We join bearings, bushes and pins into gearbox housings on lines built from standard press frames. We need an electric servo press actuator for these frames: a motor-driven ram with measured force.

1. Volume: 300 a year.
2. Force: 10 kN, push and pull, held for up to 4 s, with pauses for half the cycle.
3. Stroke 200 mm, speed 300 mm/s, position repeatable within 0.01 mm. No homing run after power-up.
4. Tool up to 10 kg. Side force up to 800 N at the tool's mounting face, anywhere in the stroke, together with full force. The tool may turn 0.1° either way at most.
5. With the supply off, the ram must hold full force.
6. Two independent force readings, one taken at the tool. Our amplifiers feed strain-gauge bridges with 5 V and expect 1 mV/V at 10 kN. Their leads take an M12 plug and, at the tool, an M8 plug.
7. Life: 5 million pressings, with full force over the last 20 mm. Greasing from outside.
8. Retracted, at most 620 mm tall and 325 x 210 mm in plan, without cables and mating plugs. At most 42 kg.
9. Frame: two rows 159 mm apart, centred on the ram. Each has M8 screws at 0 and ±46 mm and 8 mm dowels at ±31 mm.
10. Tools: two rows across those of the frame, 40 and 47 mm either side of the ram's axis. Each has M8 screws at ±51.5 mm and 8 mm dowels at ±31 mm. Tool backs are relieved 70 mm across, 8 mm deep.
11. Some stations mount directly: the frame on six M6 on an 88 mm circle with a 76 mm spigot, the tool on six M6 on a 50 mm circle with a 25 mm bore.
12. Cabinet: servo drive, three-phase 400 V, 20 A fuses, M23 leads.
13. Clean, dry hall. Rotating parts enclosed, no grease on workpieces.

The maker machines, grinds, folds and welds metal, and has suppliers for castings, forgings, extrusions, mouldings, circuit boards, heat treatment, coatings and drive components.

## Design

**1. What the drive must deliver**

10 kN at 300 mm/s is 3 kW at the ram. The worst side load is 800 N at the tool face with the ram fully out. A pressing stroke pulls the body away from the frame, so the screws that hold the body together work in tension.

**2. Motor beside the tube, not behind it**

A motor in line with the screw is the simplest drive. The motor is 311 mm long with a 40 mm shaft, so the retracted press would grow from 558 to about 859 mm (558 - 50 of belt case + 351). The limit is 620 mm. I fold the motor back alongside the tube and join the shafts at the foot.

A gear pair could link them. Even with the motor touching the foot flange, the centres are 100 mm apart, so the larger of two gears at 36:22 would be 124 mm across (2 x 100 x 36/58), in an oil-tight case. An HTD 8M belt, 30 mm wide, runs dry in a sheet case 106 mm wide. Its 63 teeth set the centres at 134.8 mm.

**3. Screw lead and belt ratio**

- A 10 mm lead needs 1,800 rpm for 300 mm/s and, at 0.89 overall efficiency, 17.9 N m for 10 kN (10,000 x 0.010 / (2π x 0.89)).
- Direct drive at that lead needs a 17.9 N m motor. A 5 mm lead halves the torque but needs 3,600 rpm, above the 3,000 rpm of the motor.
- Pulleys of 22 and 36 teeth bring it to 10.9 N m and 2,945 rpm. An 11 N m, 3,000 rpm motor fits, with almost nothing over.
- The belt pulls 393 N (11 N m / 28 mm), a third of what it bears.
- The motor has a 12 N m brake. Without any help from friction, 10 kN puts 9.7 N m on it (15.9 / 1.636).
- A multi-turn absolute encoder removes the homing run.

**4. Thrust bearings that sit inside the force measurement**

The screw turns in two 60° angular contact bearings, 20 x 47 x 15, back to back. Their outer rings are clamped in the hub of a transducer body. A 2 mm web joins this hub to a rim, which is clamped between tube and foot flange. All thrust crosses the web, and the cable stays still.

This reading includes the friction of the ram's guides. The second transducer therefore sits at the ram's tip, with a 2.5 mm web. Its lead has to travel with the ram.

Both bodies are 42CrMo4 at 42 HRC. The estimated root stress at 10 kN is 235 MPa in the built-in web and 320 MPa at the tip. Gauge strains near 550 microstrain give about 1.15 mV/V (2.1 x 550 x 10⁻⁶), which is 15% more than the amplifiers expect. A chip resistor across the signal on each bridge board, about 2.3 kΩ (350 / 0.15) and chosen for each transducer, trims it to 1.0 before the board is closed in.

A ram that hits something hard carries the motor's inertia with it, beyond the drive's 11 kN limit. Each web therefore has a ground stop gap: 0.04 mm at the hub, 0.06 mm at the tip. I estimate that they close at about 22 and 27 kN.

**5. Guiding the ram against 800 N**

The ram runs in a bronze bush 42 mm long at the tube's mouth, and its piston runs on a PTFE ring in the honed bore. Fully out, the tool face stands 321 mm from the bush's middle and the two guides are 84 mm apart:

- ring: 800 x 321 / 84 = 3.1 kN, or 3.4 MPa
- bush: 3.9 kN, or 1.6 MPa without its grease groove
- ram: 257 N m, or 11 MPa

A wider span would ease the guides, but each millimetre makes the press a millimetre taller.

**6. Keeping the tool from turning**

The nut tries to turn the ram with about 18 N m. A splined ram would resist it, but a wiper can't seal on splines. Two bronze keys on the piston run in broached grooves inside the tube, and the ram stays round. Each key carries about 225 N. Dowel pins clock every joint from mounting plate to tool plate.

**7. Tube length and the ends of the stroke**

From the home buffer's seat to the tube's mouth, the length is buffer 18, overrun 6, nut flange 12, piston 56, stroke 200, overrun 6, end buffer 12 and bush 33: 343 mm. The motor should stop the ram within 5.5 mm of a software limit, so the buffers are touched only in a fault. One such fault is a power cut or emergency stop at full speed close to the limit, as the brake takes some milliseconds to close. The rotor alone then carries about 30 J, and the end buffer takes about 22 J at 11 kN (11 kN x 4 mm / 2). So the buffers must grow, or the drive must slow the ram near its limits.

**8. Tensioning the belt without touching the calibration**

The motor sits on a 10 mm drive plate that slides under the slotted foot flange, 4 mm in and 1 mm out. Two jack screws in a tension bar push plate and flange apart, and four M6 screws clamp the setting. The six screws that clamp the transducer are separate and stay tight.

**9. Two plates for the frame and tool patterns**

The front flange and tool flange carry the direct patterns. Removable 20 mm aluminium plates add the row patterns. In steel they would add about 4 kg and nearly use up the mass limit. The mounting plate bends under 5 kN x 54 mm per side, which gives about 70 MPa at its narrowest section.

**10. Grease and cables**

One nipple feeds the bush and one feeds both key grooves, through a channel round the piston. With the ram home, a breather plug opens the way to the nut's own nipple. A rod wiper keeps dirt out and must also hold back the grease. The thrust bearings are sealed for life. The motor has two M23 sockets. The built-in transducer has a 5 mm lead with an M12 plug, and the tip has an M8 plug.

**Making, at 300 a year**

Bar, plate and tube need no moulds or patterns, and a casting would still need all the bores and faces machined.

- Milled C45: drive plate, foot flange (top ground). The tension bar is sawn from bar and drilled.
- Turned C45: clamp ring, piston, front flange.
- Turned 42CrMo4: both transducer bodies and the tool flange, with ground stop faces; the ram, induction hardened, ground and chromed.
- S355 tube 100 x 12: sawn, broached, honed, powder coated.
- Phosphor bronze: bush turned, keys milled.
- Aluminium 6061-T6: both plates milled, transducer lid turned.
- DC01 sheet, 1.5 mm: cover cut by laser, folded, powder coated.
- TPU buffers and acetal screw guide: turned. Gauge cover: stainless foil cut by laser. Bridge boards: FR4, from a supplier.
- Bought: motor, ball screw, bearings, pulleys with taper bushes, belt, gauges, trim resistors, seals, connectors, screws and pins.

**Assembly**

1. Bond gauges and board into the built-in body and trim its signal under load. Fit gland and foil.
2. Clamp the bearings in its hub. Bond on the home buffer.
3. Fit the guide to the screw's end. Join nut, piston with keys, and ram. Slide the screw into the bearings and tighten the locknut.
4. Lower the tube with its bush over the ram. Bolt on the foot flange.
5. Fit drive plate, tension bar and motor, then the screw pulley.
6. Slide belt and motor pulley on together. Tension, clamp, close the cover.
7. Trim the tip transducer's signal under load and bond in its lid. Fit wiper, front flange, mounting plate, tip transducer and tool plate. Calibrate.

For a belt change the ram is first lowered on to a block, as nothing else holds it without the belt. Then the cover comes off, the plate is slackened, and belt and motor pulley slide off together.

**Check against the brief**

- 10 kN both ways: 10.07 kN at the motor's rated torque, a margin under 1% that rests on the assumed efficiency. An upward pull also lifts ram and tool, about 19 kg or 0.2 kN, and full side force adds friction in the guides. Both cases go beyond the rated torque and use the drive's short-term limit of 11 kN. To be tested, as is the motor's heat with 4 s holds.
- 200 mm at 300 mm/s: met, at 2,945 of 3,000 rpm. No homing: met.
- Repeatability 0.01 mm: to be tested.
- 800 N side force and 10 kg tool: guide pressures as above; wear to be tested. At the tip web the side force makes 37 N m. Beyond about 60 N m at full force the tip stop touches and that reading falls low; the built-in one stays true.
- Tool rotation: met with new keys, at 0.04° of play either way. It is 0.09° if a key also shifts in its seat, which leaves little for wear. The piston's keyways must grip the keys without play; wear is to be tested.
- Holding without supply: missed. The motor's brake can hold full force, 9.7 of 12 N m, but it acts through the belt, so a broken belt releases the ram. Before release, the screw itself needs a second spring-applied brake that holds full force, 15.9 N m, within the 62 mm of height and 4.3 kg still free. A sensor on the screw must close it, as the motor's encoder can't see the belt break. Still to be worked out are the brake's size and closing time, a longer screw end, the leads, and a support that takes the torque past the belt to the foot flange, as drive plate and cover shift when the belt is tensioned. The model has neither this brake nor its sensor.
- Two readings at 1 mV/V: met by estimate after trimming, to be confirmed at calibration.
- Life: bearings (25.9/10)³ = 17 million turns at full force, screw 24 million; 10 million are needed. With about 1 kN more for the belt's pull the bearings still reach 13 million ((25.9/11)³). Met for the turns at full force; the other 190 million, under preload, must still be added. Belt, guides, wiper and the fatigue of the webs under side force are to be tested. The mounting plate's fatigue at its screw holes has yet to be worked out.
- Greasing from outside: met.
- Height: 558 of 620 mm over the tool screws. Plan: met, 293 x 189 of 325 x 210 mm. Mass: 37.7 of 42 kg. Height and mass are without the screw's brake and must be checked with it.
- Frame, tool and direct patterns: met, but in direct mounting the clocking pins stand 7.5 and 5 mm out of the flanges. The tool's pin must then be left out, and the frame's swapped for one that ends in its flange. The tool screws' heads stand 6 mm proud, inside the tool's relief.
- Supply: met, 7.5 A on 20 A fuses. Enclosure: met by tube, belt case and motor housing. No grease on workpieces: rests on the wiper, to be tested.
- Still open: the buffers can't stop a motor that runs away at full speed and torque. The drive must be set to cut the motor and close its brake when position or speed strays from the command. If encoder or drive fails unseen, nothing else prevents it: end switches that trip the safe torque off by themselves must be added. Both overload stops work only in push; what a crash in pull does to webs and hub screw must be calculated.

design.py (build123d, millimetres) builds the pieces and their assembly, and ends with product, the parts list, where each made piece names the folder of its shop programs. Part 1 of 3:

FILE: design.py
"""Electric servo press: 10 kN, 200 mm stroke, 300 mm/s, folded-back motor with holding brake.

 The ram's axis is z; the motor lies toward -x."""
import math

from build123d import *


UP = (Align.CENTER, Align.CENTER, Align.MIN)
DOWN = (Align.CENTER, Align.CENTER, Align.MAX)

# ---- Fits and screws
EDGE = 0.5  # lead-in chamfer
PLATE_EDGE, PLATE_ROUND = 0.3, 0.5  # the adapter plates are handled: their edges are broken and their upright corners rounded
SLIP = 0.04  # off a pilot's diameter
RUN = 0.06  # off a sliding diameter or width
PRESS = 0.06  # on a pressed diameter
SEAL_GRIP, LIP_GRIP = 0.2, 0.6  # a seal as sold is so much larger than its seat and smaller than its shaft
CLEAR = {4: 4.5, 6: 6.6, 8: 9, 10: 10.5}  # clearance holes
SINK = {4: (8, 4.4), 6: (11, 6.8)}  # counterbores: diameter, depth
PITCH = {4: 0.7, 5: 0.8, 6: 1, 8: 1.25, 10: 1.5}
CAP = {3: (5.5, 3, 2.5), 4: (7, 4, 3), 6: (10, 6, 5), 8: (13, 8, 6), 10: (16, 10, 8)}  # ISO 4762: head diameter, height, key
WASHER_T = 1.6
SIX = [60 * k for k in range(6)]
SIX_BETWEEN = [a + 30 for a in SIX]
PIN_D, PIN_L, LONG_PIN_L, PIN_ROOM = 4, 10, 30, 1  # ISO 2338 pins clock every joint from mounting plate to tool plate
PIN_DEPTH = PIN_L / 2 + PIN_ROOM

# ---- The axis
STROKE = 200
OUT = 67  # how far the ram stands out of its home position
OVERRUN = 6
FORCE = 10000
SPEED = 300
MOTOR_TORQUE, EFFICIENCY = 11, 0.89  # N m; of belt, bearings, screw and guides together
GLAND_SIDE = 60  # the side of the built-in transducer's cable gland
TIP_SIDE = -60  # the side of the tip transducer's plug

# ---- Belt drive: HTD 8M; the motor pulls 393 N, a third of what the belt bears
BELT_PITCH, BELT_TEETH, BELT_W, BELT_Z = 8, 63, 30, 7
BELT_BACK, BELT_LAND = 1.55, 0.69  # outside and inside the pitch line
BELT_TOOTH = [(2.9, 0), (2.4, 1.55), (1.8, 2.6), (0.95, 3.2)]  # half a tooth: along the belt, depth
PULLEY_GROOVE = [(3.4, -0.3), (2.7, 1.6), (2, 2.8), (1, 3.5)]  # half a groove, likewise
MOTOR_TEETH, SCREW_TEETH = 22, 36
MOTOR_R, SCREW_R = (n * BELT_PITCH / math.tau for n in (MOTOR_TEETH, SCREW_TEETH))
BELT_FREE = BELT_PITCH * (BELT_TEETH - (MOTOR_TEETH + SCREW_TEETH) / 2)
CENTRES = (BELT_FREE + math.sqrt(BELT_FREE**2 - 8 * (SCREW_R - MOTOR_R) ** 2)) / 4
BELT_LEAN = math.asin((SCREW_R - MOTOR_R) / CENTRES)
BELT_RUN = CENTRES * math.cos(BELT_LEAN)
MOTOR_X = -round(CENTRES, 1)
PULLEY_Z, PULLEY_W, PULLEY_RIM_D, PULLEY_RIM_T = BELT_Z - 1, BELT_W + 2, 60, 1.5
TAPER = 4  # half angle of the bushes
MOTOR_BUSH = dict(d=35.2, length=22.3, bore=19, key=6, way=2.8, grub=6.4, grub_length=13, recess=4)  # size 1008
SCREW_BUSH = dict(d=47.5, length=25.4, bore=18, key=6, way=2.8, grub=9.5, grub_length=16, recess=0)  # size 1210
KEY_L, KEY_Z, KEY_TIGHT = 20, 12, 0.03

# ---- Drive plate and belt cover
DECK = 50  # top of the drive plate
PLATE_X0, PLATE_X1, PLATE_W, PLATE_T = -186, 51, 102, 10
PLATE_LEAD_IN = 1  # spreads the cover's end walls as it goes on
PLATE_WINDOW = 64  # lets the motor pulley through
SLIDE_IN, SLIDE_OUT = 4, 1  # the plate's travel under the foot flange, to slacken and to tension the belt
COVER_H, COVER_T, COVER_R, COVER_PLAY, COVER_SEAM, COVER_HOLE = DECK - 0.5, 1.5, 1.5, 0.5, 0.4, 4.8
COVER_EDGE = 0.2  # its cut edges are brushed off by so much before the powder coat
COVER_X0, COVER_X1, COVER_HALF = PLATE_X0, PLATE_X1, PLATE_W / 2 + COVER_PLAY  # inside faces
COVER_SCREW_Y, COVER_SCREW_Z, COVER_SCREW_L, COVER_THREAD = 32, DECK - PLATE_T / 2, 8, 8
LOW_HEAD = (7, 2.8, 2.5)  # DIN 7984 M4

# ---- Motor mounting: IEC flange, pilot 95, bolt circle 115, shaft 19 x 40
MOTOR_CIRCLE = 115
MOTOR_PILOT, MOTOR_PILOT_H, MOTOR_SHAFT_L = 95, 3, 40
MOTOR_SEAT_D, MOTOR_SEAT_H = MOTOR_PILOT + SLIP, MOTOR_PILOT_H + 0.5
MOTOR_BOLTS = [45, 135, 225, 315]
BAR_X, BAR_W, BAR_L, BAR_H, BAR_SCREW_Y = -75.5, 12, 98, 10, 42
JACK_Y, JACK_Z, JACK_L, JACK_HEAD_H, JACK_NUT_T = 32, 5.5, 25, 3.5, 2.5  # their heads push the foot flange
SPANNER_X, SPANNER_L, SPANNER_W, SPANNER_H, SPANNER_CORNER = -60.5, 30, 17, 4.5, 7.5  # room for a spanner's jaws under their heads and nuts

# ---- Motor, from its flange face up
MOTOR_SIDE, MOTOR_FLANGE, MOTOR_FLANGE_D, MOTOR_FLANGE_T = 95, 98, 132, 8
MOTOR_WAIST_D, MOTOR_REAR_D, MOTOR_NECK_D = 105, 116, 97
MOTOR_NECK, MOTOR_WAIST, MOTOR_SHOULDER, MOTOR_SEAM, MOTOR_TOP, MOTOR_LID_T = 18, 200, 209, 234, 306, 2.5
MOTOR_FLUTE_D, MOTOR_FLUTE = 13.6, 44  # room for the flange screws' heads
MOTOR_LID_SCREWS = [(x, y) for x in (-24.5, 24.5) for y in (-43, 43)]
STATOR_D, STATOR_BORE, STATOR_Z, STATOR_L, SLOTS, END_TURNS = 86, 50, 42, 150, 12, 15
ROTOR_D, MAGNET_T, POLES = 48.6, 3, 10
FRONT_BEARING, FRONT_BEARING_Z = (20, 47, 14), 6  # 6204
REAR_BEARING, REAR_BEARING_Z = (17, 40, 12), 216  # 6203
BRAKE_D, BRAKE_L, ENCODER_D, ENCODER_Z, ENCODER_L = 70, 36, 50, 274, 26
ENCODER_BOARD_Z, ENCODER_BOARD_T, ENCODER_WAY_Z, ENCODER_WAY_SIDE = 15, 1.6, 20, 160
SOCKET_Y, SOCKET_Z, SOCKET_REACH, SOCKET_D = 14.3, 283, 29, 25  # M23 angled sockets
SOCKET_FOOT, SOCKET_FOOT_T, SOCKET_PITCH = 27, 3, 20.6
SOCKET_COLLAR_H, SOCKET_RIB_W = 11, 10  # the swivel collar with its four ribs
SHELL_COLLAR_L, SHELL_NECK_D, SHELL_NECK_L, SHELL_RING_T = 3, 21, 2, 1.5
POWER_BARREL, POWER_SHELL, SIGNAL_BARREL, SIGNAL_SHELL = 30.5, 18.5, 24.5, 14.5
POWER_PINS = [(2, 5.5, a) for a in (220, 160, 100, 40)] + [(1, 6, a) for a in (-100, -70, -40, -10)]  # diameter, radius, angle
SIGNAL_PINS = [(1, 6.5, 40 * k) for k in range(9)] + [(1, 2.8, 20 + 120 * k) for k in range(3)]
CONTACT_L, CONTACT_SET_BACK = 20, 1.5
EARTH_R, EARTH_SIDE, EARTH_SCREW_L, LUG_T, LUG_REACH, LUG_H = 39, 205, 6, 0.8, 6, 7

# ---- Foot flange
FOOT_SIDE, FOOT_T, FOOT_SCREW_PITCH = 102, 10, 84
FOOT_PILOT_D, FOOT_PILOT_H, FOOT_PILOT_PLAY = 56, 3, 0.1
FOOT_BORE = 34  # clears the locknut
FOOT_RELIEF_D, FOOT_RELIEF_H = 50, 0.5  # clears the hub's ledge, which the bearing clamp bends: only the hub's wall lands

# ---- Tube
TUBE_D, TUBE_L, TUBE_CIRCLE = 100, 366, 88
TUBE_BORE, GROOVE_W, GROOVE_SPAN, TUBE_THREAD = 76.5, 12, 84, 18  # honed from tube 100 x 12
PLUG_D, PLUG_PITCH, PLUG_SEAT, PLUG_SEAT_D, PLUG_L = 20, 1.5, 48, 26, 9  # without its plug the hole takes a grease gun
GROOVE_NIPPLE_SIDE, BUSH_NIPPLE_SIDE, NIPPLE_THREAD = 90, 60, 8  # the first lies midway between the key grooves and feeds both
FOOT_PIN_SIDE, RIM_PIN_SIDE, FRONT_PIN_SIDE = 180, 300, 105  # on the screw circle

# ---- Built-in force transducer, from the rim's underside up
RIM_H = 17
RIM_Z = DECK + FOOT_T
TUBE_Z = RIM_Z + RIM_H
HUB_D, RIM_BORE, WEB_Z, WEB_T, WEB_R = 61, 73, 13, 2, 1  # at 10 kN the web gives 0.015 and its roots bear 235 MPa
STOP_GAP, STOP_BAND = 0.04, 0.005  # overload stop: the hub lands at about 22 kN, before the web (42 HRC) takes a set
RIM_PILOT_H, LEDGE_Z, HUB_LEDGE_D, HUB_CIRCLE, HUB_THREAD = 3, 4, 41.5, 54, 10
GAUGE_GROOVE = (75, 59)  # outside, inside
POCKET_SIDE, POCKET_R0, POCKET_R1, POCKET_W, POCKET_H, POCKET_CORNER = 60, 31.5, 44.5, 25, 9, 3  # for the bridge board
FOIL_T, FOIL_SEAT, FOIL_LAP, FOIL_PLAY = 0.3, 0.5, 2, 0.2  # a bonded foil seals groove and pocket
GLAND_D, GLAND_PITCH, GLAND_SEAT, GLAND_THREAD, GLAND_H, CABLE_D = 12, 1.5, 48.8, 7, 19, 5
GAUGE, GAUGE_GRID, GAUGE_TABS = (4.8, 2.4, 0.2), 1, (3, 0.6)  # it lies and measures along the radius; its grid from its end, its tabs from its grid
GAUGE_SIDES, RIM_GAUGE_R = [45, 135, 225, 315], (31.5, 35.5)  # the grids lie in turn by the inner and outer root: +567 and -562 microstrain at 10 kN
BOARD_L, BOARD_W, BOARD_T, BOARD_R = 21, 10, 1, 39
BOARD_BRIDGE_PADS = [(-6, 3), (-2, 3), (2, 3), (6, 3)]
BOARD_CABLE_PADS = [(x, -y) for x, y in BOARD_BRIDGE_PADS]
TRIM_CHIP, BOARD_TRIM = (1.25, 2, 0.5), (-9, 0)  # the resistor across the signal, at the board's free end: it trims 1.15 mV/V to 1.0

# ---- Thrust bearings: a matched pair of 60 degree screw support bearings back to back, sealed and greased for life
JOURNAL, BEARING_D, BEARING_T = 20, 47, 15  # the locknut closes their own preload gap; 17 million turns at 10 kN
BALLS, BALL_D, BALL_CIRCLE, CONTACT_ANGLE = 13, 7, 34.5, 60
INNER_LANDS, OUTER_LANDS = (27.2, 33.7), (35.3, 41.8)  # at the pair's middle, at its outer face
BEARING_Z = RIM_Z + LEDGE_Z
SHOULDER_Z = BEARING_Z + 2 * BEARING_T
RING_D, RING_T, RING_BORE, RING_RECESS, RING_GAP, RING_ROOM, RING_SEAT = 66, 8.5, 27, 1.5, 0.5, 1, 1  # the clamp ring centres and bears on the bearings, not on the hub
RING_Z = SHOULDER_Z - RING_RECESS
HUB_TOP = RING_Z - RING_GAP - RIM_Z
LOCKNUT_D, LOCKNUT_L = 32, 9.6

# ---- Ball screw 25 x 10 with flanged nut to DIN 69051
SCREW_D, LEAD, SCREW_COLLAR_L, SCREW_THREAD_L, SCREW_TIP_L, LOCK_THREAD_L = 25, 10, 10, 320, 16, 14
NUT_D, NUT_L, NUT_FLANGE_D, NUT_FLANGE_T, NUT_FLATS, NUT_CIRCLE = 40, 85, 62, 12, 48, 51
NUT_BOLTS = [45, 90, 135, 225, 270, 315]
GUIDE_D, GUIDE_L, GUIDE_VENT, GUIDE_VENT_CIRCLE, GUIDE_FLOAT = 37.7, 12, 4, 30, 0.2
CLIP_D, CLIP_T = 19, 1.2
LOW_BUFFER, HIGH_BUFFER = (39, 27, 18), (72, 65, 12)  # outside, bore, length; 92 Shore A; at 11 kN they give 6.5 and 4, where there is room for 9.5 and 5
LOW_BUFFER_Z = RING_Z + RING_T - RING_SEAT
HOME_Z = LOW_BUFFER_Z + LOW_BUFFER[2] + OVERRUN  # the nut's underside at home
NUT_Z = HOME_Z + OUT

# ---- Piston with its keys
PISTON_D, PISTON_L = TUBE_BORE - 0.5, 56
RELIEF_R, RELIEF_W, RELIEF_H, RELIEF_CORNER = 25, 18, 3.5, 4.5  # lets a grease gun's coupler on to the nut's nipple
BAND_Z, BAND_W, BAND_SEAT_D = 5, 12, TUBE_BORE - 3
CHANNEL_Z, CHANNEL_W, CHANNEL_D = 21, 4, 70  # at home it lies under the tube's nipple and leads the grease to both key grooves
SLIDER_L, SLIDER_H, SLIDER_Z, SLIDER_SEAT, SLIDER_SCREW_PITCH, SLIDER_THREAD = 32, 8.5, 39, 33, 16, 7
PISTON_Z = NUT_Z + NUT_FLANGE_T

# ---- Ram: tool face with six M6 and an H7 centring bore
RAM_D, TOOL_CIRCLE = 65, 50
RAM_L, RAM_BORE, RAM_THREAD = 296, 38, 16  # the bore is honed for the screw guide
RAM_SEAT_L = NUT_L - NUT_FLANGE_T - PISTON_L + 2
RAM_PIN_R, PISTON_PIN_SIDE, TIP_PIN_SIDE = 26, 160, TIP_SIDE + 180
RAM_PLAY = 0.1  # the chrome takes up a quarter of it, and the bush half as it is pressed in
RAM_VENT_D, RAM_VENT_Z = 3, RAM_SEAT_L + 4  # lets the air in and out as the screw leaves and enters the ram
RAM_Z = PISTON_Z + PISTON_L

# ---- Guide bush, front flange and wiper
FRONT_Z = TUBE_Z + TUBE_L
BUSH_L, COLLAR_D, COLLAR_H = FRONT_Z - (RAM_Z - OUT + STROKE + OVERRUN + HIGH_BUFFER[2]), 79, 4
BUSH_TOP = COLLAR_H + 5  # its neck carries the wiper
GREASE_Z, GREASE_W, GREASE_DEPTH, GREASE_HOLE, GREASE_MOUTH = -16, 5, 1, 4, 10
FRONT_D, FRONT_T, FRONT_PILOT_D, FRONT_PILOT_H, FRONT_MOUTH = 110, 15, 76, 4, 70
WIPER_D, WIPER_W, WIPER_H = 73, 5, 6.5

# ---- Mounting plate
MOUNT_Z = FRONT_Z + FRONT_T
MOUNT_X, MOUNT_L, MOUNT_W, MOUNT_T, MOUNT_CORNER, MOUNT_OPENING = -5.5, 150, 179, 20, 5, 72
MOUNT_ROW, DOWEL_D = 79.5, 8
MOUNT_HOLES = [(x, y) for y in (-MOUNT_ROW, MOUNT_ROW) for x in (-46, 0, 46)]
MOUNT_DOWELS = [(x, y) for y in (-MOUNT_ROW, MOUNT_ROW) for x in (-31, 31)]

# ---- Force transducer at the ram's tip, from the ram's face up
TIP_Z = RAM_Z + RAM_L
TIP_H, TOOL_FLANGE_T = 32, 12
TIP_PLUG_Z, TIP_PLUG_SEAT, TIP_PLUG_SEAT_D, TIP_PLUG_THREAD = 9.5, 29.5, 16, 8
TIP_ROOM_D, TIP_ROOM_R, TIP_HUB_D, TIP_GROOVE_D, TIP_HUB_TOP, TIP_PILOT_H = 37, 0.8, 25, 36, 26, 3
TIP_WEB_Z, TIP_WEB_T, TIP_WEB_R = 16, 2.5, 1.5  # 320 MPa at 10 kN; with 60 N m of tilt on top the tool flange lands on the rim, which takes the rest
TIP_STOP_GAP = 0.06  # overload stop: it stays open under the rated force and side load together
TIP_GAUGE_R = (12.5, 16)  # +516 and -563 microstrain at 10 kN
TIP_SINK_Z, HUB_PIN_D, HUB_PIN_L, HUB_PIN_R, HUB_PIN_DEPTH = 18, 3, 8, 9.5, 5
BOSS_PILOT_D, BOSS_PILOT_H, TOOL_SEAT_D, TOOL_SEAT_H, TOOL_PIN_R, TOOL_PIN_SIDE = 13, 2, 25, 4, 18, 10
LID_D, LID_T, LID_RIM = 39, 3, 1
TOOL_FLANGE_Z = TIP_Z + TIP_H + TIP_STOP_GAP
BOSS_H = TIP_H + TIP_STOP_GAP - TIP_HUB_TOP

# ---- Tool plate
TOOL_Z = TOOL_FLANGE_Z + TOOL_FLANGE_T
TOOL_X0, TOOL_X1, TOOL_W, TOOL_T = -49.5, 55.5, 189, 20
NOTCH_X, NOTCH_Y, NOTCH_R = -19, 64, 6.5
TOOL_PILOT_H = TOOL_SEAT_H - 0.5
TOOL_ROWS = (-40, 47)
TOOL_TAPS = [(x, y) for x in TOOL_ROWS for y in (-51.5, 51.5)]
TOOL_DOWELS = [(x, y) for x in TOOL_ROWS for y in (-31, 31)]

# ---- Turned pieces: corners of the half section as (diameter, z) or (diameter, z, chamfer), outside upward, then inside upward
RIM_OUTSIDE = [(TUBE_D, 0, EDGE), (TUBE_D, RIM_H, EDGE), (TUBE_BORE - SLIP, RIM_H), (TUBE_BORE - SLIP, RIM_H + RIM_PILOT_H, EDGE), (HUB_D, RIM_H + RIM_PILOT_H), (HUB_D, HUB_TOP, EDGE)]
RIM_INSIDE = [(HUB_LEDGE_D, 0, EDGE), (HUB_LEDGE_D, LEDGE_Z), (BEARING_D, LEDGE_Z), (BEARING_D, HUB_TOP, EDGE)]
RING_OUTSIDE = [(RING_D, 0, EDGE), (RING_D, RING_T, EDGE)]
RING_INSIDE = [(BEARING_D + RUN, 0, 0.3), (BEARING_D + RUN, RING_RECESS), (HUB_LEDGE_D, RING_RECESS), (HUB_LEDGE_D, RING_RECESS + RING_ROOM), (RING_BORE, RING_RECESS + RING_ROOM, EDGE),
               (RING_BORE, RING_T - RING_SEAT), (LOW_BUFFER[0] + 0.6, RING_T - RING_SEAT), (LOW_BUFFER[0] + 0.6, RING_T)]
PISTON_OUTSIDE = [(PISTON_D, 0, EDGE), (PISTON_D, PISTON_L, EDGE)]
PISTON_INSIDE = [(NUT_D, 0, 1), (NUT_D, PISTON_L, EDGE)]
RAM_OUTSIDE = [(RAM_D - RAM_PLAY, 0, EDGE), (RAM_D - RAM_PLAY, RAM_L, EDGE)]
RAM_INSIDE = [(NUT_D, 0, EDGE), (NUT_D, RAM_SEAT_L), (RAM_BORE, RAM_SEAT_L + 1), (RAM_BORE, RAM_L - RAM_SEAT_L - 1), (NUT_D, RAM_L - RAM_SEAT_L), (NUT_D, RAM_L, EDGE)]
BUSH_OUTSIDE = [(TUBE_BORE + PRESS, -BUSH_L, 1), (TUBE_BORE + PRESS, 0), (COLLAR_D - SLIP, 0), (COLLAR_D - SLIP, COLLAR_H, EDGE), (WIPER_D - 0.5, COLLAR_H), (WIPER_D - 0.5, BUSH_TOP, EDGE)]
BUSH_INSIDE = [(RAM_D, -BUSH_L, EDGE), (RAM_D, BUSH_TOP, EDGE)]
FRONT_OUTSIDE = [(FRONT_D, 0, EDGE), (FRONT_D, FRONT_T, EDGE), (FRONT_PILOT_D - SLIP, FRONT_T), (FRONT_PILOT_D - SLIP, FRONT_T + FRONT_PILOT_H, EDGE)]
FRONT_INSIDE = [(COLLAR_D, 0, 0.3), (COLLAR_D, COLLAR_H + 0.2), (WIPER_D, COLLAR_H + 0.2, EDGE), (WIPER_D, BUSH_TOP + WIPER_W), (FRONT_MOUTH, BUSH_TOP + WIPER_W), (FRONT_MOUTH, FRONT_T + FRONT_PILOT_H, EDGE)]
TIP_OUTSIDE = [(NUT_D - SLIP, -TIP_PILOT_H, 0.3), (NUT_D - SLIP, 0), (RAM_D, 0, 0.3), (RAM_D, TIP_H, EDGE)]
TIP_INSIDE = [(TIP_ROOM_D, -TIP_PILOT_H, 0.3), (TIP_ROOM_D, TIP_WEB_Z), (CLEAR[10], TIP_WEB_Z), (CLEAR[10], TIP_HUB_TOP - BOSS_PILOT_H - 0.5), (BOSS_PILOT_D, TIP_HUB_TOP - BOSS_PILOT_H - 0.5),
              (BOSS_PILOT_D, TIP_HUB_TOP, EDGE), (TIP_GROOVE_D, TIP_HUB_TOP), (TIP_GROOVE_D, TIP_H)]
TOOL_FLANGE_OUTSIDE = [(BOSS_PILOT_D - SLIP, -BOSS_H - BOSS_PILOT_H, 0.3), (BOSS_PILOT_D - SLIP, -BOSS_H), (TIP_HUB_D, -BOSS_H, 0.3), (TIP_HUB_D, 0), (RAM_D, 0, EDGE), (RAM_D, TOOL_FLANGE_T, 0.3)]
TOOL_FLANGE_INSIDE = [(10, -BOSS_H - BOSS_PILOT_H), (10, TOOL_FLANGE_T - TOOL_SEAT_H), (TOOL_SEAT_D, TOOL_FLANGE_T - TOOL_SEAT_H), (TOOL_SEAT_D, TOOL_FLANGE_T, EDGE)]
GUIDE = (GUIDE_D, JOURNAL + 0.1, GUIDE_L)  # a plain ring: outside, bore, length
LID_OUTSIDE = [(LID_D, 0), (LID_D, LID_RIM), (TIP_ROOM_D - RUN, LID_RIM), (TIP_ROOM_D - RUN, LID_T, 0.3)]


def polar(r, angle):
    return r * math.cos(math.radians(angle)), r * math.sin(math.radians(angle))


def circle_of(d, angles):
    return [polar(d / 2, a) for a in angles]


def at_height(points, z):
    return [(x, y, z) for x, y in points]


def from_below(points, z):
    return [Location((x, y, z), (180, 0, 0)) for x, y in points]


def radial(r, angle, z):
    """A place on a round wall, with its z axis pointing outward."""
    return Rot(0, 0, angle) * Pos(r, 0, z) * Rot(0, 90, 0)


def broken(corners):
    """The closed outline (radius, z) through these corners, with their chamfers."""
    points, outline = [(c[0] / 2, c[1]) for c in corners], []
    for k, (p, corner) in enumerate(zip(points, corners)):
        for q in (points[k - 1], points[(k + 1) % len(points)]) if len(corner) > 2 else ():
            share = corner[2] / math.dist(p, q)
            outline.append((p[0] + (q[0] - p[0]) * share, p[1] + (q[1] - p[1]) * share))
        if len(corner) == 2:
            outline.append(p)
    return outline


def half_section(outside, inside=None):
    inside = inside or [(0, outside[0][1]), (0, outside[-1][1])]
    with BuildSketch(Plane.XZ) as section:
        Polygon(*broken(outside + inside[::-1]), align=None)
    return section.sketch


def ring_corners(outside, bore, length, edge=0.3):
    return [(outside, 0, edge), (outside, length, edge)], [(bore, 0, edge), (bore, length, edge)]


def tapped(d, thread, pitch=None):
    """A blind tapped hole from z = 0 down: the thread, the tap drill below it and the drill's point."""
    pitch = pitch or PITCH[d]
    core, depth = d - pitch, thread + 2 * pitch
    with BuildPart() as hole:
        revolve(half_section([(0, -depth - 0.18 * core), (core, -depth), (core, -thread), (d, -thread), (d, 0)], [(0, 0)]), Axis.Z)
    return hole.part


def bored(d, length, edge=EDGE, far_edge=True):
    """A hole from z = 0 down with its mouths chamfered."""
    far_end = [(d + 2 * edge, -length), (d, edge - length)] if far_edge else [(d, -length)]
    with BuildPart() as hole:
        revolve(half_section([*far_end, (d, -edge), (d + 2 * edge, 0)]), Axis.Z)
    return hole.part


def ring_groove(outside, inside, floor, way, radius):
    """The section of a groove that opens from its floor upward (way 1) or downward (-1)."""
    with BuildSketch(Plane.XZ) as section:
        with Locations(((outside + inside) / 4, floor + way * RIM_H / 2)):
            RectangleRounded((outside - inside) / 2, RIM_H, radius)
    return section.sketch


def make_ring(outside, bore, length, edge=0.3):
    with BuildPart() as ring:
        revolve(half_section(*ring_corners(outside, bore, length, edge)), Axis.Z)
    return ring.part


# ======== Belt case
FOOT_SCREWS = [(x * FOOT_SCREW_PITCH / 2, y * FOOT_SCREW_PITCH / 2) for x, y in ((1, 1), (-1, 1), (-1, -1), (1, -1))]
BAR_SCREWS = [(BAR_X, -BAR_SCREW_Y), (BAR_X, BAR_SCREW_Y)]
SLIDE_X, SLIDE_L = (SLIDE_IN - SLIDE_OUT) / 2, SLIDE_IN + SLIDE_OUT
FOOT_SLOTS = [(x + SLIDE_X, y) for x, y in FOOT_SCREWS]
MOTOR_SCREWS = [(MOTOR_X + x, y) for x, y in circle_of(MOTOR_CIRCLE, MOTOR_BOLTS)]
SPANNER_POCKETS = [(SPANNER_X, -JACK_Y), (SPANNER_X, JACK_Y)]
FOOT_PIN, RIM_PIN, FRONT_PIN = circle_of(TUBE_CIRCLE, (FOOT_PIN_SIDE, RIM_PIN_SIDE, FRONT_PIN_SIDE))
RIM_PIN_DEPTH, FRONT_PIN_DEPTH = ((LONG_PIN_L - through) / 2 + PIN_ROOM for through in (RIM_H, FRONT_T))  # a long pin passes one piece and enters two


def make_belt_cover():
    # One blank folded to a tray; the long walls lap the end walls, and the corners aren't welded
    outer = COVER_R + COVER_T
    length, middle = COVER_X1 - COVER_X0, (COVER_X0 + COVER_X1) / 2
    with BuildPart() as cover:
        for plane, centre, inside, width in ((Plane.XZ, middle, length, 2 * (COVER_HALF - COVER_R)), (Plane.YZ.offset(middle), 0, 2 * COVER_HALF, length - 2 * COVER_R)):
            with BuildSketch(plane):
                with Locations((centre, COVER_H)):
                    RectangleRounded(inside + 2 * COVER_T, 2 * COVER_H, outer)
                    RectangleRounded(inside, 2 * (COVER_H - COVER_T), COVER_R, mode=Mode.SUBTRACT)
                    Rectangle(2 * inside, 2 * COVER_H, align=(Align.CENTER, Align.MIN), mode=Mode.SUBTRACT)
            extrude(amount=width / 2, both=True)
        with Locations(*[(middle, side * (COVER_HALF + COVER_T / 2), outer) for side in (-1, 1)]):
            Box(length + 2 * COVER_T, COVER_T, COVER_H - outer, align=UP)
        with Locations((COVER_X0 - COVER_T / 2, 0, outer), (COVER_X1 + COVER_T / 2, 0, outer)):
            Box(COVER_T, 2 * (COVER_HALF - COVER_SEAM), COVER_H - outer, align=UP)
        chamfer(cover.edges().group_by(Axis.Z)[-1] + cover.edges().filter_by(Axis.Z).group_by(SortBy.LENGTH)[-1], COVER_EDGE)
        with Locations(*[Location((middle, y, COVER_SCREW_Z), (0, 90, 0)) for y in (-COVER_SCREW_Y, COVER_SCREW_Y)]):
            Cylinder(COVER_HOLE / 2, 2 * length, mode=Mode.SUBTRACT)
    return cover.part


def make_drive_plate():
    """Top face at z = 0, the screw's axis at the origin."""
    with BuildPart() as plate:
        with Locations(((PLATE_X0 + PLATE_X1) / 2, 0, 0)):
            Box(PLATE_X1 - PLATE_X0, PLATE_W, PLATE_T, align=DOWN)
        chamfer(plate.edges().group_by(Axis.Z)[0], PLATE_LEAD_IN)
        with BuildSketch():  # the plate slides along the foot flange's pilot
            with Locations((-SLIDE_X, 0)):
                SlotCenterToCenter(SLIDE_L, FOOT_PILOT_D)
        extrude(amount=-PLATE_T, mode=Mode.SUBTRACT)
        with BuildSketch():
            with Locations(*SPANNER_POCKETS):
                RectangleRounded(SPANNER_L, SPANNER_W, SPANNER_CORNER)
        extrude(amount=-SPANNER_H, mode=Mode.SUBTRACT)
        with Locations((MOTOR_X, 0)):
            add(bored(MOTOR_SEAT_D, MOTOR_SEAT_H, far_edge=False), mode=Mode.SUBTRACT)
            Hole(PLATE_WINDOW / 2)
        with Locations(*MOTOR_SCREWS):
            Hole(8 / 2)
        with Locations(*FOOT_SCREWS):
            Hole(6 / 2)
        with Locations(*BAR_SCREWS):
            Hole(4 / 2)
        with Locations(*[Location((x, y, -PLATE_T / 2), (0, turn, 0)) for x, turn in ((PLATE_X0, -90), (PLATE_X1, 90)) for y in (-COVER_SCREW_Y, COVER_SCREW_Y)]):
            add(tapped(4, COVER_THREAD), mode=Mode.SUBTRACT)
    return plate.part


def make_tension_bar():
    with BuildPart() as bar:
        Box(BAR_W, BAR_L, BAR_H, align=UP)
        with Locations((0, -BAR_SCREW_Y, BAR_H), (0, BAR_SCREW_Y, BAR_H)):
            CounterBoreHole(CLEAR[4] / 2, SINK[4][0] / 2, SINK[4][1])
        with Locations(*[Location((0, y, JACK_Z), (0, 90, 0)) for y in (-JACK_Y, JACK_Y)]):
            Cylinder(5 / 2, BAR_W, mode=Mode.SUBTRACT)
    return bar.part


def make_foot_flange():
    """Its ground top carries the transducer's rim and is the overload stop of its hub."""
    with BuildPart() as flange:
        Box(FOOT_SIDE, FOOT_SIDE, FOOT_T, align=UP)
        revolve(half_section([(FOOT_PILOT_D - FOOT_PILOT_PLAY, -FOOT_PILOT_H, EDGE), (FOOT_PILOT_D - FOOT_PILOT_PLAY, 0)]), Axis.Z)
        with Locations((0, 0, FOOT_T)):
            Hole(FOOT_RELIEF_D / 2, FOOT_RELIEF_H)
        with Locations((0, 0, FOOT_T - FOOT_RELIEF_H)):
            add(bored(FOOT_BORE, FOOT_T + FOOT_PILOT_H, far_edge=False), mode=Mode.SUBTRACT)
        for place, depth in ((FOOT_PIN, PIN_DEPTH), (RIM_PIN, RIM_PIN_DEPTH)):
            with Locations((*place, FOOT_T)):
                Hole(PIN_D / 2, depth)
        with BuildSketch():
            with Locations(*FOOT_SLOTS):
                SlotCenterToCenter(SLIDE_L, CLEAR[6])
        extrude(amount=FOOT_T, mode=Mode.SUBTRACT)
        with Locations(*from_below(circle_of(TUBE_CIRCLE, SIX_BETWEEN), 0)):
            CounterBoreHole(CLEAR[6] / 2, SINK[6][0] / 2, SINK[6][1], FOOT_T)
    return flange.part


# ======== Built-in transducer and thrust bearings
BODY_FOOT_PIN, BODY_RIM_PIN = circle_of(TUBE_CIRCLE, (FOOT_PIN_SIDE - GLAND_SIDE, RIM_PIN_SIDE - GLAND_SIDE))


def gauge_room(more):
    """The plan of gauge groove and board pocket, made larger all round."""
    with BuildSketch() as plan:
        Circle(GAUGE_GROOVE[0] / 2 + more)
        with PolarLocations((POCKET_R0 + POCKET_R1) / 2, 1, POCKET_SIDE):
            RectangleRounded(POCKET_R1 - POCKET_R0 + 2 * more, POCKET_W + 2 * more, POCKET_CORNER + more)
        Circle(GAUGE_GROOVE[1] / 2 - more, mode=Mode.SUBTRACT)
    return plan.sketch


def make_transducer_body():
    """The rim is clamped between tube and foot flange; the hub carries the bearings; the web between them measures. The gauges' places stay bare."""
    with BuildPart() as body:
        revolve(half_section(RIM_OUTSIDE, RIM_INSIDE), Axis.Z)
        revolve(ring_groove(*GAUGE_GROOVE, WEB_Z, -1, WEB_R), Axis.Z, mode=Mode.SUBTRACT)
        revolve(ring_groove(RIM_BORE, HUB_D, WEB_Z + WEB_T, 1, WEB_R), Axis.Z, mode=Mode.SUBTRACT)
        extrude(gauge_room(0), amount=POCKET_H, mode=Mode.SUBTRACT)
        extrude(gauge_room(FOIL_LAP), amount=FOIL_SEAT, mode=Mode.SUBTRACT)
        Cylinder(HUB_D / 2, STOP_GAP, align=UP, mode=Mode.SUBTRACT)
        with Locations(*circle_of(TUBE_CIRCLE, SIX_BETWEEN)):
            Hole(CLEAR[6] / 2)
        with Locations(BODY_RIM_PIN):
            Hole(PIN_D / 2)
        with Locations(*from_below([BODY_FOOT_PIN], 0)):
            Hole(PIN_D / 2, PIN_DEPTH)
        with Locations(*at_height(circle_of(HUB_CIRCLE, SIX), HUB_TOP)):
            add(tapped(4, HUB_THREAD), mode=Mode.SUBTRACT)
        with Locations(radial(GLAND_SEAT, 0, RIM_H / 2)):
            Box(2 * RIM_H, TUBE_D, TUBE_D, align=UP, mode=Mode.SUBTRACT)
            add(tapped(GLAND_D, GLAND_THREAD, GLAND_PITCH), mode=Mode.SUBTRACT)
            Cylinder((CABLE_D + 1) / 2, GLAND_SEAT - GAUGE_GROOVE[0] / 2 + 1, align=DOWN, mode=Mode.SUBTRACT)
    return body.part


def make_gauge_cover():
    with BuildPart() as foil:
        extrude(gauge_room(FOIL_LAP - FOIL_PLAY), amount=FOIL_T)
    return foil.part


def make_clamp_ring():
    with BuildPart() as ring:
        revolve(half_section(RING_OUTSIDE, RING_INSIDE), Axis.Z)
        with Locations(*at_height(circle_of(HUB_CIRCLE, SIX), RING_T)):
            CounterBoreHole(CLEAR[4] / 2, SINK[4][0] / 2, SINK[4][1])
    return ring.part


def make_bridge_board():
    with BuildPart() as board:
        Box(BOARD_L, BOARD_W, BOARD_T, align=UP)
    return board.part


def make_trim_resistor():
    with BuildPart() as resistor:
        Box(*TRIM_CHIP, align=UP)
    return resistor.part


def on_race(d, reach):
    """Where a diameter meets the cone that passes so far from the balls' centres, outward along the line of contact."""
    across, along = polar(1, CONTACT_ANGLE)
    return d, BEARING_T / 2 + ((d - BALL_CIRCLE) / 2 * across - reach) / along


def make_bearing_outer_ring():
    # From the pair's middle up. It is one piece with its two seals, and its race is a cone
    (small, large), (low_lip, high_lip) = OUTER_LANDS, (d + 0.1 for d in INNER_LANDS)
    with BuildPart() as ring:
        revolve(half_section([(BEARING_D, 0, EDGE), (BEARING_D, BEARING_T, EDGE)], [(small, 0), *[on_race(d, BALL_D / 2 + 0.04) for d in OUTER_LANDS], (large, BEARING_T)]), Axis.Z)
        for outside, lip, z in ((small, low_lip, 0.7), (large, high_lip, BEARING_T - 2)):
            revolve(half_section(*[[(d, z), (d, z + 1.3)] for d in (outside, lip)]), Axis.Z)
    return ring.part


def make_bearing_inner_ring():
    # It is one piece with its balls, and the cage is left out
    small, large = INNER_LANDS
    with BuildPart() as ring:
        revolve(half_section([(small, 0), *[on_race(d, 0.2 - BALL_D / 2) for d in INNER_LANDS], (large, BEARING_T)], [(JOURNAL, 0, EDGE), (JOURNAL, BEARING_T, EDGE)]), Axis.Z)
        with Locations((0, 0, BEARING_T / 2)), PolarLocations(BALL_CIRCLE / 2, BALLS, 10):
            Sphere(BALL_D / 2)
    return ring.part


def make_locknut():
    with BuildPart() as nut:
        revolve(half_section([(LOCKNUT_D, 0, EDGE), (LOCKNUT_D, LOCKNUT_L, 2)], [(JOURNAL, 0, EDGE), (JOURNAL, LOCKNUT_L, EDGE)]), Axis.Z)
        with PolarLocations(LOCKNUT_D / 2, 4):
            Box(4, 4, 3 * LOCKNUT_L, mode=Mode.SUBTRACT)
    return nut.part


# ======== Screw, nut, piston and ram
SCREW_TOP = SHOULDER_Z + SCREW_COLLAR_L + SCREW_THREAD_L
LOCK_THREAD = (BEARING_Z - LOCK_THREAD_L, BEARING_Z + 0.5)


def keyseat(bush, z, tight=KEY_TIGHT):
    """The floor of a P9 seat for a DIN 6885 key, facing +x."""
    with BuildSketch(Plane.YZ.offset(bush["bore"] / 2 - 0.6 * bush["key"])) as seat:
        with Locations((0, z + KEY_L / 2)):
            SlotOverall(KEY_L, bush["key"] - tight, rotation=90)
    return seat.sketch


def make_key(bush):
    with BuildPart() as key:
        extrude(keyseat(bush, 0, 0), amount=bush["key"])
    return key.part


def make_ball_screw():
    # Heights as fitted. The ball thread is plain, at its major diameter
    end, clip = SCREW_BUSH["bore"], SCREW_TOP + GUIDE_L + GUIDE_FLOAT
    with BuildPart() as screw:
        revolve(half_section([(end, PULLEY_Z, EDGE), (end, LOCK_THREAD[0]), (JOURNAL, LOCK_THREAD[0], 0.6), (JOURNAL, LOCK_THREAD[1]), (JOURNAL - 1.4, LOCK_THREAD[1]), (JOURNAL - 1.4, LOCK_THREAD[1] + 2),
                              (JOURNAL, LOCK_THREAD[1] + 2, EDGE), (JOURNAL, SHOULDER_Z), (SCREW_D, SHOULDER_Z, 0.3), (SCREW_D, SCREW_TOP, 0.6), (JOURNAL, SCREW_TOP), (JOURNAL, clip),
                              (CLIP_D, clip), (CLIP_D, clip + CLIP_T + 0.1), (JOURNAL, clip + CLIP_T + 0.1), (JOURNAL, SCREW_TOP + SCREW_TIP_L, EDGE)]), Axis.Z)
        extrude(keyseat(SCREW_BUSH, KEY_Z), amount=end, mode=Mode.SUBTRACT)
    return screw.part


def make_ball_nut():
    # Its balls and their returns are left out
    wiper = (SCREW_D + NUT_D) / 2
    with BuildPart() as nut:
        revolve(half_section([(NUT_FLANGE_D, 0, EDGE), (NUT_FLANGE_D, NUT_FLANGE_T, EDGE), (NUT_D - 0.02, NUT_FLANGE_T), (NUT_D - 0.02, NUT_L, 0.8)],
                             [(wiper, 0), (wiper, 1), (SCREW_D + 0.05, 1), (SCREW_D + 0.05, NUT_L - 1), (wiper, NUT_L - 1), (wiper, NUT_L)]), Axis.Z)
        Box(NUT_FLATS, 2 * NUT_FLANGE_D, NUT_L, align=UP, mode=Mode.INTERSECT)
        with Locations(*circle_of(NUT_CIRCLE, NUT_BOLTS)):
            Hole(CLEAR[6] / 2)
        with Locations(radial(NUT_FLATS / 2, 0, NUT_FLANGE_T / 2)):  # grease way
            Cylinder(6 / 2, 8, align=DOWN, mode=Mode.SUBTRACT)
            Cylinder(3 / 2, NUT_FLATS / 2, align=DOWN, mode=Mode.SUBTRACT)
    return nut.part


def make_screw_guide():
    """Steadies the screw's free end inside the ram; the holes let the air through."""
    with BuildPart() as guide:
        revolve(half_section(*ring_corners(*GUIDE, EDGE)), Axis.Z)
        with Locations(*circle_of(GUIDE_VENT_CIRCLE, SIX[::2])):
            Hole(GUIDE_VENT / 2)
    return guide.part


def make_circlip():
    with BuildPart() as clip:
        with BuildSketch():
            with Locations((0, 0.5)):
                Circle(CLIP_D / 2 + 2.1)
            with Locations((0, -CLIP_D / 2)):
                RectangleRounded(11, 6, 1)
            Circle(CLIP_D / 2, mode=Mode.SUBTRACT)
            Rectangle(3.6, CLIP_D, align=(Align.CENTER, Align.MAX), mode=Mode.SUBTRACT)
            with Locations((-3.7, -10.8), (3.7, -10.8)):
                Circle(1, mode=Mode.SUBTRACT)
        extrude(amount=CLIP_T)
    return clip.part


SLIDER_SCREWS = [(-SLIDER_SCREW_PITCH / 2, 0), (SLIDER_SCREW_PITCH / 2, 0)]
PISTON_PIN, TIP_PIN = circle_of(2 * RAM_PIN_R, (PISTON_PIN_SIDE, TIP_PIN_SIDE))


def make_piston():
    with BuildPart() as piston:
        revolve(half_section(PISTON_OUTSIDE, PISTON_INSIDE), Axis.Z)
        revolve(half_section(*[[(d, BAND_Z), (d, BAND_Z + BAND_W)] for d in (TUBE_BORE, BAND_SEAT_D)]), Axis.Z, mode=Mode.SUBTRACT)
        revolve(half_section(*[[(d, CHANNEL_Z - CHANNEL_W / 2), (d, CHANNEL_Z + CHANNEL_W / 2)] for d in (TUBE_BORE, CHANNEL_D)]), Axis.Z, mode=Mode.SUBTRACT)
        with BuildSketch():
            with Locations((RELIEF_R, 0)):
                RectangleRounded(2 * RELIEF_W, RELIEF_W, RELIEF_CORNER, align=(Align.MIN, Align.CENTER))
        extrude(amount=RELIEF_H, mode=Mode.SUBTRACT)
        with Locations(*circle_of(NUT_CIRCLE, NUT_BOLTS)):
            Hole(CLEAR[6] / 2)
        with Locations((*PISTON_PIN, PISTON_L)):
            Hole(PIN_D / 2, PIN_DEPTH)
        with Locations(*[radial(SLIDER_SEAT, side, SLIDER_Z) for side in (0, 180)]):  # keyways, which also let the air pass
            Box(2 * PISTON_L, GROOVE_W, SLIDER_H, align=UP, mode=Mode.SUBTRACT)
            with Locations(*SLIDER_SCREWS):
                add(tapped(4, SLIDER_THREAD), mode=Mode.SUBTRACT)
    return piston.part


def make_sliding_key():
    with BuildPart() as key:
        with BuildSketch():
            SlotOverall(SLIDER_L, GROOVE_W - RUN)
        extrude(amount=SLIDER_H)
        chamfer(key.edges().group_by(Axis.Z)[0] + key.edges().group_by(Axis.Z)[-1], 0.3)
        with Locations(*at_height(SLIDER_SCREWS, SLIDER_H)):
            CounterBoreHole(CLEAR[4] / 2, SINK[4][0] / 2, SINK[4][1])
    return key.part


def make_guide_ring():
    with BuildPart() as band:
        revolve(half_section(*ring_corners(TUBE_BORE - RUN, BAND_SEAT_D, BAND_W - 0.1)), Axis.Z)
        with Locations(Location((0, -TUBE_BORE / 2, BAND_W / 2), (0, 30, 0))):  # the scarf
            Box(2, 12, 3 * BAND_W, mode=Mode.SUBTRACT)
    return band.part


def make_ram():
    with BuildPart() as ram:
        revolve(half_section(RAM_OUTSIDE, RAM_INSIDE), Axis.Z)
        with Locations(*from_below(circle_of(NUT_CIRCLE, NUT_BOLTS), 0), *[Pos(p) for p in at_height(circle_of(TOOL_CIRCLE, SIX_BETWEEN), RAM_L)]):
            add(tapped(6, RAM_THREAD), mode=Mode.SUBTRACT)
        with Locations(*from_below([PISTON_PIN], 0), Pos(*TIP_PIN, RAM_L)):
            Hole(PIN_D / 2, PIN_DEPTH)
        with Locations(radial(RAM_D / 2, 0, RAM_VENT_Z)):
            Hole(RAM_VENT_D / 2, RAM_D / 2)
    return ram.part


# ======== Tube and its mouth
PLUG_Z = HOME_Z + NUT_FLANGE_T / 2 - TUBE_Z  # opposite the nut's nipple when the ram is at home
TUBE_NIPPLES = [(GROOVE_NIPPLE_SIDE, HOME_Z + NUT_FLANGE_T + CHANNEL_Z - TUBE_Z), (BUSH_NIPPLE_SIDE, TUBE_L + GREASE_Z)]  # side, height


def make_tube():
    """The two key grooves lie along x."""
    with BuildPart() as tube:
        revolve(half_section(*ring_corners(TUBE_D, TUBE_BORE, TUBE_L, EDGE)), Axis.Z)
        Box(GROOVE_SPAN, GROOVE_W, TUBE_L, align=UP, mode=Mode.SUBTRACT)
        ends = circle_of(TUBE_CIRCLE, SIX_BETWEEN)
        with Locations(*from_below(ends, 0), *[Pos(p) for p in at_height(ends, TUBE_L)]):
            add(tapped(6, TUBE_THREAD), mode=Mode.SUBTRACT)
        with Locations(*from_below([RIM_PIN], 0)):
            Hole(PIN_D / 2, RIM_PIN_DEPTH)
        with Locations((*FRONT_PIN, TUBE_L)):
            Hole(PIN_D / 2, FRONT_PIN_DEPTH)
        with Locations(radial(PLUG_SEAT, 0, PLUG_Z)):
            Cylinder(PLUG_SEAT_D / 2, TUBE_D, align=UP, mode=Mode.SUBTRACT)
            Cylinder(PLUG_D / 2, TUBE_D / 2, align=DOWN, mode=Mode.SUBTRACT)
        with Locations(*[radial(TUBE_D / 2, side, z) for side, z in TUBE_NIPPLES]):
            Cylinder(6 / 2, 2 * NIPPLE_THREAD, mode=Mode.SUBTRACT)
            Cylinder((6 - PITCH[6]) / 2, TUBE_D / 2, mode=Mode.SUBTRACT)
    return tube.part


def make_guide_bush():
    """The collar's underside at z = 0. The hole lies under the nipple, between the key grooves, and feeds the groove round the ram; its wide mouth forgives 10 degrees."""
    low, high = GREASE_Z - GREASE_W / 2, GREASE_Z + GREASE_W / 2
    with BuildPart() as bush:
        revolve(half_section(BUSH_OUTSIDE, BUSH_INSIDE), Axis.Z)
        revolve(half_section([(RAM_D + 2 * GREASE_DEPTH, low), (RAM_D + 2 * GREASE_DEPTH, high)]), Axis.Z, mode=Mode.SUBTRACT)
        with Locations(radial((TUBE_BORE + PRESS) / 2, 0, GREASE_Z)):
            CounterSinkHole(GREASE_HOLE / 2, GREASE_MOUTH / 2, TUBE_BORE / 2, 90)
    return bush.part


def make_front_flange():
    with BuildPart() as flange:
        revolve(half_section(FRONT_OUTSIDE, FRONT_INSIDE), Axis.Z)
        with Locations(*at_height(circle_of(TUBE_CIRCLE, SIX_BETWEEN), FRONT_T)):
            CounterBoreHole(CLEAR[6] / 2, SINK[6][0] / 2, SINK[6][1])
        with Locations(*circle_of(TUBE_CIRCLE, SIX)):
            Hole(6 / 2)
        with Locations(FRONT_PIN):
            Hole(PIN_D / 2)
    return flange.part


def make_wiper():
    seat, lip = WIPER_D + SEAL_GRIP, RAM_D - LIP_GRIP
    with BuildPart() as wiper:
        revolve(half_section([(seat, 0, EDGE), (seat, WIPER_W, EDGE), (FRONT_MOUTH - 0.4, WIPER_W), (RAM_D + 1.4, WIPER_H)], [(RAM_D + 1.6, 0), (RAM_D + 1.6, WIPER_W - 2), (lip, WIPER_H - 0.8), (lip, WIPER_H)]), Axis.Z)
    return wiper.part


def make_mounting_plate():
    with BuildPart() as plate:
        with Locations((MOUNT_X, 0, 0)):
            Box(MOUNT_L, MOUNT_W, MOUNT_T, align=UP)
        chamfer(plate.edges().filter_by(Axis.Z), MOUNT_CORNER)
        fillet(plate.edges().filter_by(Axis.Z), PLATE_ROUND)
        chamfer(plate.edges().group_by(Axis.Z)[0] + plate.edges().group_by(Axis.Z)[-1], PLATE_EDGE)
        seat = FRONT_PILOT_H + 0.5
        revolve(half_section([(FRONT_PILOT_D + 2 * EDGE, 0), (FRONT_PILOT_D, EDGE), (FRONT_PILOT_D, seat), (MOUNT_OPENING, seat), (MOUNT_OPENING, MOUNT_T - EDGE), (MOUNT_OPENING + 2 * EDGE, MOUNT_T)]), Axis.Z, mode=Mode.SUBTRACT)
        with Locations(*at_height(circle_of(TUBE_CIRCLE, SIX), MOUNT_T)):
            Hole(CLEAR[6] / 2)
            add(bored(*SINK[6], PLATE_EDGE, far_edge=False), mode=Mode.SUBTRACT)
        with Locations(*from_below([FRONT_PIN], 0)):
            Hole(PIN_D / 2, FRONT_PIN_DEPTH)
        for holes, d in ((MOUNT_HOLES, CLEAR[8]), (MOUNT_DOWELS, DOWEL_D)):
            with Locations(*at_height(holes, MOUNT_T)):
                add(bored(d, MOUNT_T, PLATE_EDGE), mode=Mode.SUBTRACT)
    return plate.part


# ======== Tip transducer and tool plate
BODY_TIP_PIN, HUB_PIN = polar(RAM_PIN_R, TIP_PIN_SIDE - TIP_SIDE), (HUB_PIN_R, 0)
TOOL_PIN, FLANGE_TOOL_PIN = circle_of(2 * TOOL_PIN_R, (TOOL_PIN_SIDE, TOOL_PIN_SIDE - TIP_SIDE))

def make_tip_body():
    """The rim is bolted to the ram; the hub carries the tool flange; the web between them measures. The rim's top is the stop against overload and tilt."""
    with BuildPart() as body:
        revolve(half_section(TIP_OUTSIDE, TIP_INSIDE), Axis.Z)
        fillet(body.edges().filter_by_position(Axis.Z, TIP_WEB_Z - 0.1, TIP_WEB_Z + 0.1).filter_by(GeomType.CIRCLE).sort_by(SortBy.RADIUS)[-1], TIP_ROOM_R)
        revolve(ring_groove(TIP_GROOVE_D, TIP_HUB_D, TIP_WEB_Z + TIP_WEB_T, 1, TIP_WEB_R), Axis.Z, mode=Mode.SUBTRACT)
        with Locations(*at_height(circle_of(TOOL_CIRCLE, SIX_BETWEEN), TIP_H)):
            CounterBoreHole(CLEAR[6] / 2, SINK[6][0] / 2, TIP_H - TIP_SINK_Z)
        with Locations((*HUB_PIN, TIP_HUB_TOP)):
            Hole(HUB_PIN_D / 2, HUB_PIN_DEPTH)
        with Locations(*from_below([BODY_TIP_PIN], 0)):
            Hole(PIN_D / 2, PIN_DEPTH)
        with Locations(radial(TIP_PLUG_SEAT, 0, TIP_PLUG_Z)):
            Cylinder(TIP_PLUG_SEAT_D / 2, RAM_D, align=UP, mode=Mode.SUBTRACT)
            Cylinder(TIP_PLUG_THREAD / 2, TIP_PLUG_SEAT - TIP_ROOM_D / 2 + 1, align=DOWN, mode=Mode.SUBTRACT)
    return body.part


def make_tool_flange():
    with BuildPart() as flange:
        revolve(half_section(TOOL_FLANGE_OUTSIDE, TOOL_FLANGE_INSIDE), Axis.Z)
        with Locations(*circle_of(TOOL_CIRCLE, SIX)):
            Hole(6 / 2)
        with Locations(*circle_of(TOOL_CIRCLE, SIX_BETWEEN)):  # the transducer's screws go in through these
            Hole(SINK[6][0] / 2)
        with Locations(*from_below([HUB_PIN], -BOSS_H)):
            Hole(HUB_PIN_D / 2, HUB_PIN_DEPTH)
        with Locations((*FLANGE_TOOL_PIN, TOOL_FLANGE_T)):
            Hole(PIN_D / 2, PIN_DEPTH)
    return flange.part


def make_lid():
    with BuildPart() as lid:
        revolve(half_section(LID_OUTSIDE), Axis.Z)
    return lid.part


TOOL_OUTLINE = [(TOOL_X1, -TOOL_W / 2), (TOOL_X1, TOOL_W / 2), (NOTCH_X, TOOL_W / 2), (NOTCH_X, NOTCH_Y), (TOOL_X0, NOTCH_Y), (TOOL_X0, -NOTCH_Y), (NOTCH_X, -NOTCH_Y), (NOTCH_X, -TOOL_W / 2)]


def make_tool_plate():
    with BuildPart() as plate:
        with BuildSketch() as outline:
            Polygon(*TOOL_OUTLINE, align=None)
            fillet([v for v in outline.vertices() if math.isclose(v.X, NOTCH_X) and math.isclose(abs(v.Y), NOTCH_Y)], NOTCH_R)
            fillet([v for v in outline.vertices() if math.isclose(v.X, TOOL_X0) or math.isclose(abs(v.Y), TOOL_W / 2)], PLATE_ROUND)
        extrude(amount=TOOL_T)
        chamfer(plate.edges().group_by(Axis.Z)[0] + plate.edges().group_by(Axis.Z)[-1], PLATE_EDGE)
        revolve(half_section([(TOOL_SEAT_D - SLIP, -TOOL_PILOT_H, 0.3), (TOOL_SEAT_D - SLIP, 0)]), Axis.Z)
        with Locations(*circle_of(TOOL_CIRCLE, SIX)):
            Hole(CLEAR[6] / 2)
        with Locations(*from_below([TOOL_PIN], 0)):
            Hole(PIN_D / 2, PIN_DEPTH)
        for holes, d in ((TOOL_TAPS, 8), (TOOL_DOWELS, DOWEL_D)):
            with Locations(*at_height(holes, TOOL_T)):
                add(bored(d, TOOL_T, PLATE_EDGE), mode=Mode.SUBTRACT)
    return plate.part


# ======== Belt, pulleys and taper bushes (bought)
def on_belt(s, h):
    """The point s along the pitch line, clockwise from where the belt leaves the motor pulley, and h outside it."""
    wrap = SCREW_R * (math.pi + 2 * BELT_LEAN)
    top = math.pi / 2 + BELT_LEAN
    if s < BELT_RUN:
        centre, r, turn, along = -CENTRES, MOTOR_R, top, s
    elif s < BELT_RUN + wrap:
        centre, r, turn, along = 0, SCREW_R, top - (s - BELT_RUN) / SCREW_R, 0
    elif s < 2 * BELT_RUN + wrap:
        centre, r, turn, along = 0, SCREW_R, -top, s - BELT_RUN - wrap
    else:
        centre, r, turn, along = -CENTRES, MOTOR_R, -top - (s - 2 * BELT_RUN - wrap) / MOTOR_R, 0
    return centre + (r + h) * math.cos(turn) + along * math.sin(turn), (r + h) * math.sin(turn) - along * math.cos(turn)


def tooth_side(k, centre):
    x, y = on_belt((k + 0.5) * BELT_PITCH, 0)
    return math.degrees(math.atan2(y, x - centre))


def make_belt():
    tooth = [(-u, depth) for u, depth in BELT_TOOTH] + BELT_TOOTH[::-1]
    a, b = on_belt(0, BELT_BACK), on_belt(BELT_RUN, BELT_BACK)
    with BuildPart() as belt:
        with BuildSketch():
            with BuildLine():
                Line(a, b)
                ThreePointArc(b, (SCREW_R + BELT_BACK, 0), (b[0], -b[1]))
                Line((b[0], -b[1]), (a[0], -a[1]))
                ThreePointArc((a[0], -a[1]), (-CENTRES - MOTOR_R - BELT_BACK, 0), a)
            make_face()
            Polygon(*[on_belt((k + 0.5) * BELT_PITCH + u, -BELT_LAND - depth) for k in range(BELT_TEETH) for u, depth in tooth][::-1], align=None, mode=Mode.SUBTRACT)
        extrude(amount=BELT_W)
    return belt.part


def bush_cone(bush, length):
    """From the pulley's lower face, in which the bush is recessed."""
    return half_section([(bush["d"], bush["recess"]), (bush["d"] - 2 * length * math.tan(math.radians(TAPER)), bush["recess"] + length)])


def grub_places(bush):
    return at_height(circle_of(bush["d"] - 2, (90, 270)), bush["recess"])


def make_pulley(teeth, first_groove, bush, flanged):
    r = teeth * BELT_PITCH / math.tau - BELT_LAND
    with BuildSketch() as groove:
        Polygon(*[(-depth, u) for u, depth in PULLEY_GROOVE], *[(-depth, -u) for u, depth in PULLEY_GROOVE[::-1]], align=None)
    with BuildPart() as pulley:
        with BuildSketch():
            Circle(r)
            with PolarLocations(r, teeth, first_groove):
                add(groove.sketch, mode=Mode.SUBTRACT)
        extrude(amount=PULLEY_W)
        revolve(bush_cone(bush, PULLEY_W), Axis.Z, mode=Mode.SUBTRACT)
        with Locations((0, 0, bush["recess"])):
            Cylinder(bush["d"] / 2 + 4, PULLEY_W, align=DOWN, mode=Mode.SUBTRACT)
        with Locations(*grub_places(bush)):
            Cylinder(bush["grub"] / 2, bush["grub_length"] + 3, align=UP, mode=Mode.SUBTRACT)
        for z in (-PULLEY_RIM_T, PULLEY_W) if flanged else ():
            revolve(half_section(*[[(d, z), (d, z + PULLEY_RIM_T)] for d in (PULLEY_RIM_D, bush["d"] + 8)]), Axis.Z)
    return pulley.part


def make_taper_bush(bush):
    """As tightened: the cone has shut the slit bush on its shaft."""
    with BuildPart() as cone:
        revolve(bush_cone(bush, bush["length"]), Axis.Z)
        Hole(bush["bore"] / 2)
        Box(bush["bore"] / 2 + bush["way"], bush["key"], PULLEY_W, align=(Align.MIN, Align.CENTER, Align.MIN), mode=Mode.SUBTRACT)
        Box(bush["d"], 1.5, PULLEY_W, align=(Align.MAX, Align.CENTER, Align.MIN), mode=Mode.SUBTRACT)
        with Locations(*grub_places(bush)):
            Cylinder(bush["grub"] / 2, bush["grub_length"], align=UP, mode=Mode.SUBTRACT)
    return cone.part


def make_grub(bush):
    with BuildPart() as grub:
        revolve(half_section([(bush["grub"], 0, EDGE), (bush["grub"], bush["grub_length"], 1)]), Axis.Z)
        with BuildSketch():
            RegularPolygon(bush["grub"] / 4, 6, major_radius=False)
        extrude(amount=bush["grub_length"] / 3, mode=Mode.SUBTRACT)
    return grub.part


# ======== Servo motor, bought complete, from its flange face up; its own joints and inner screws are left out
LEAD_WAY = polar(39, 180)  # the winding leads pass the bearing shield here
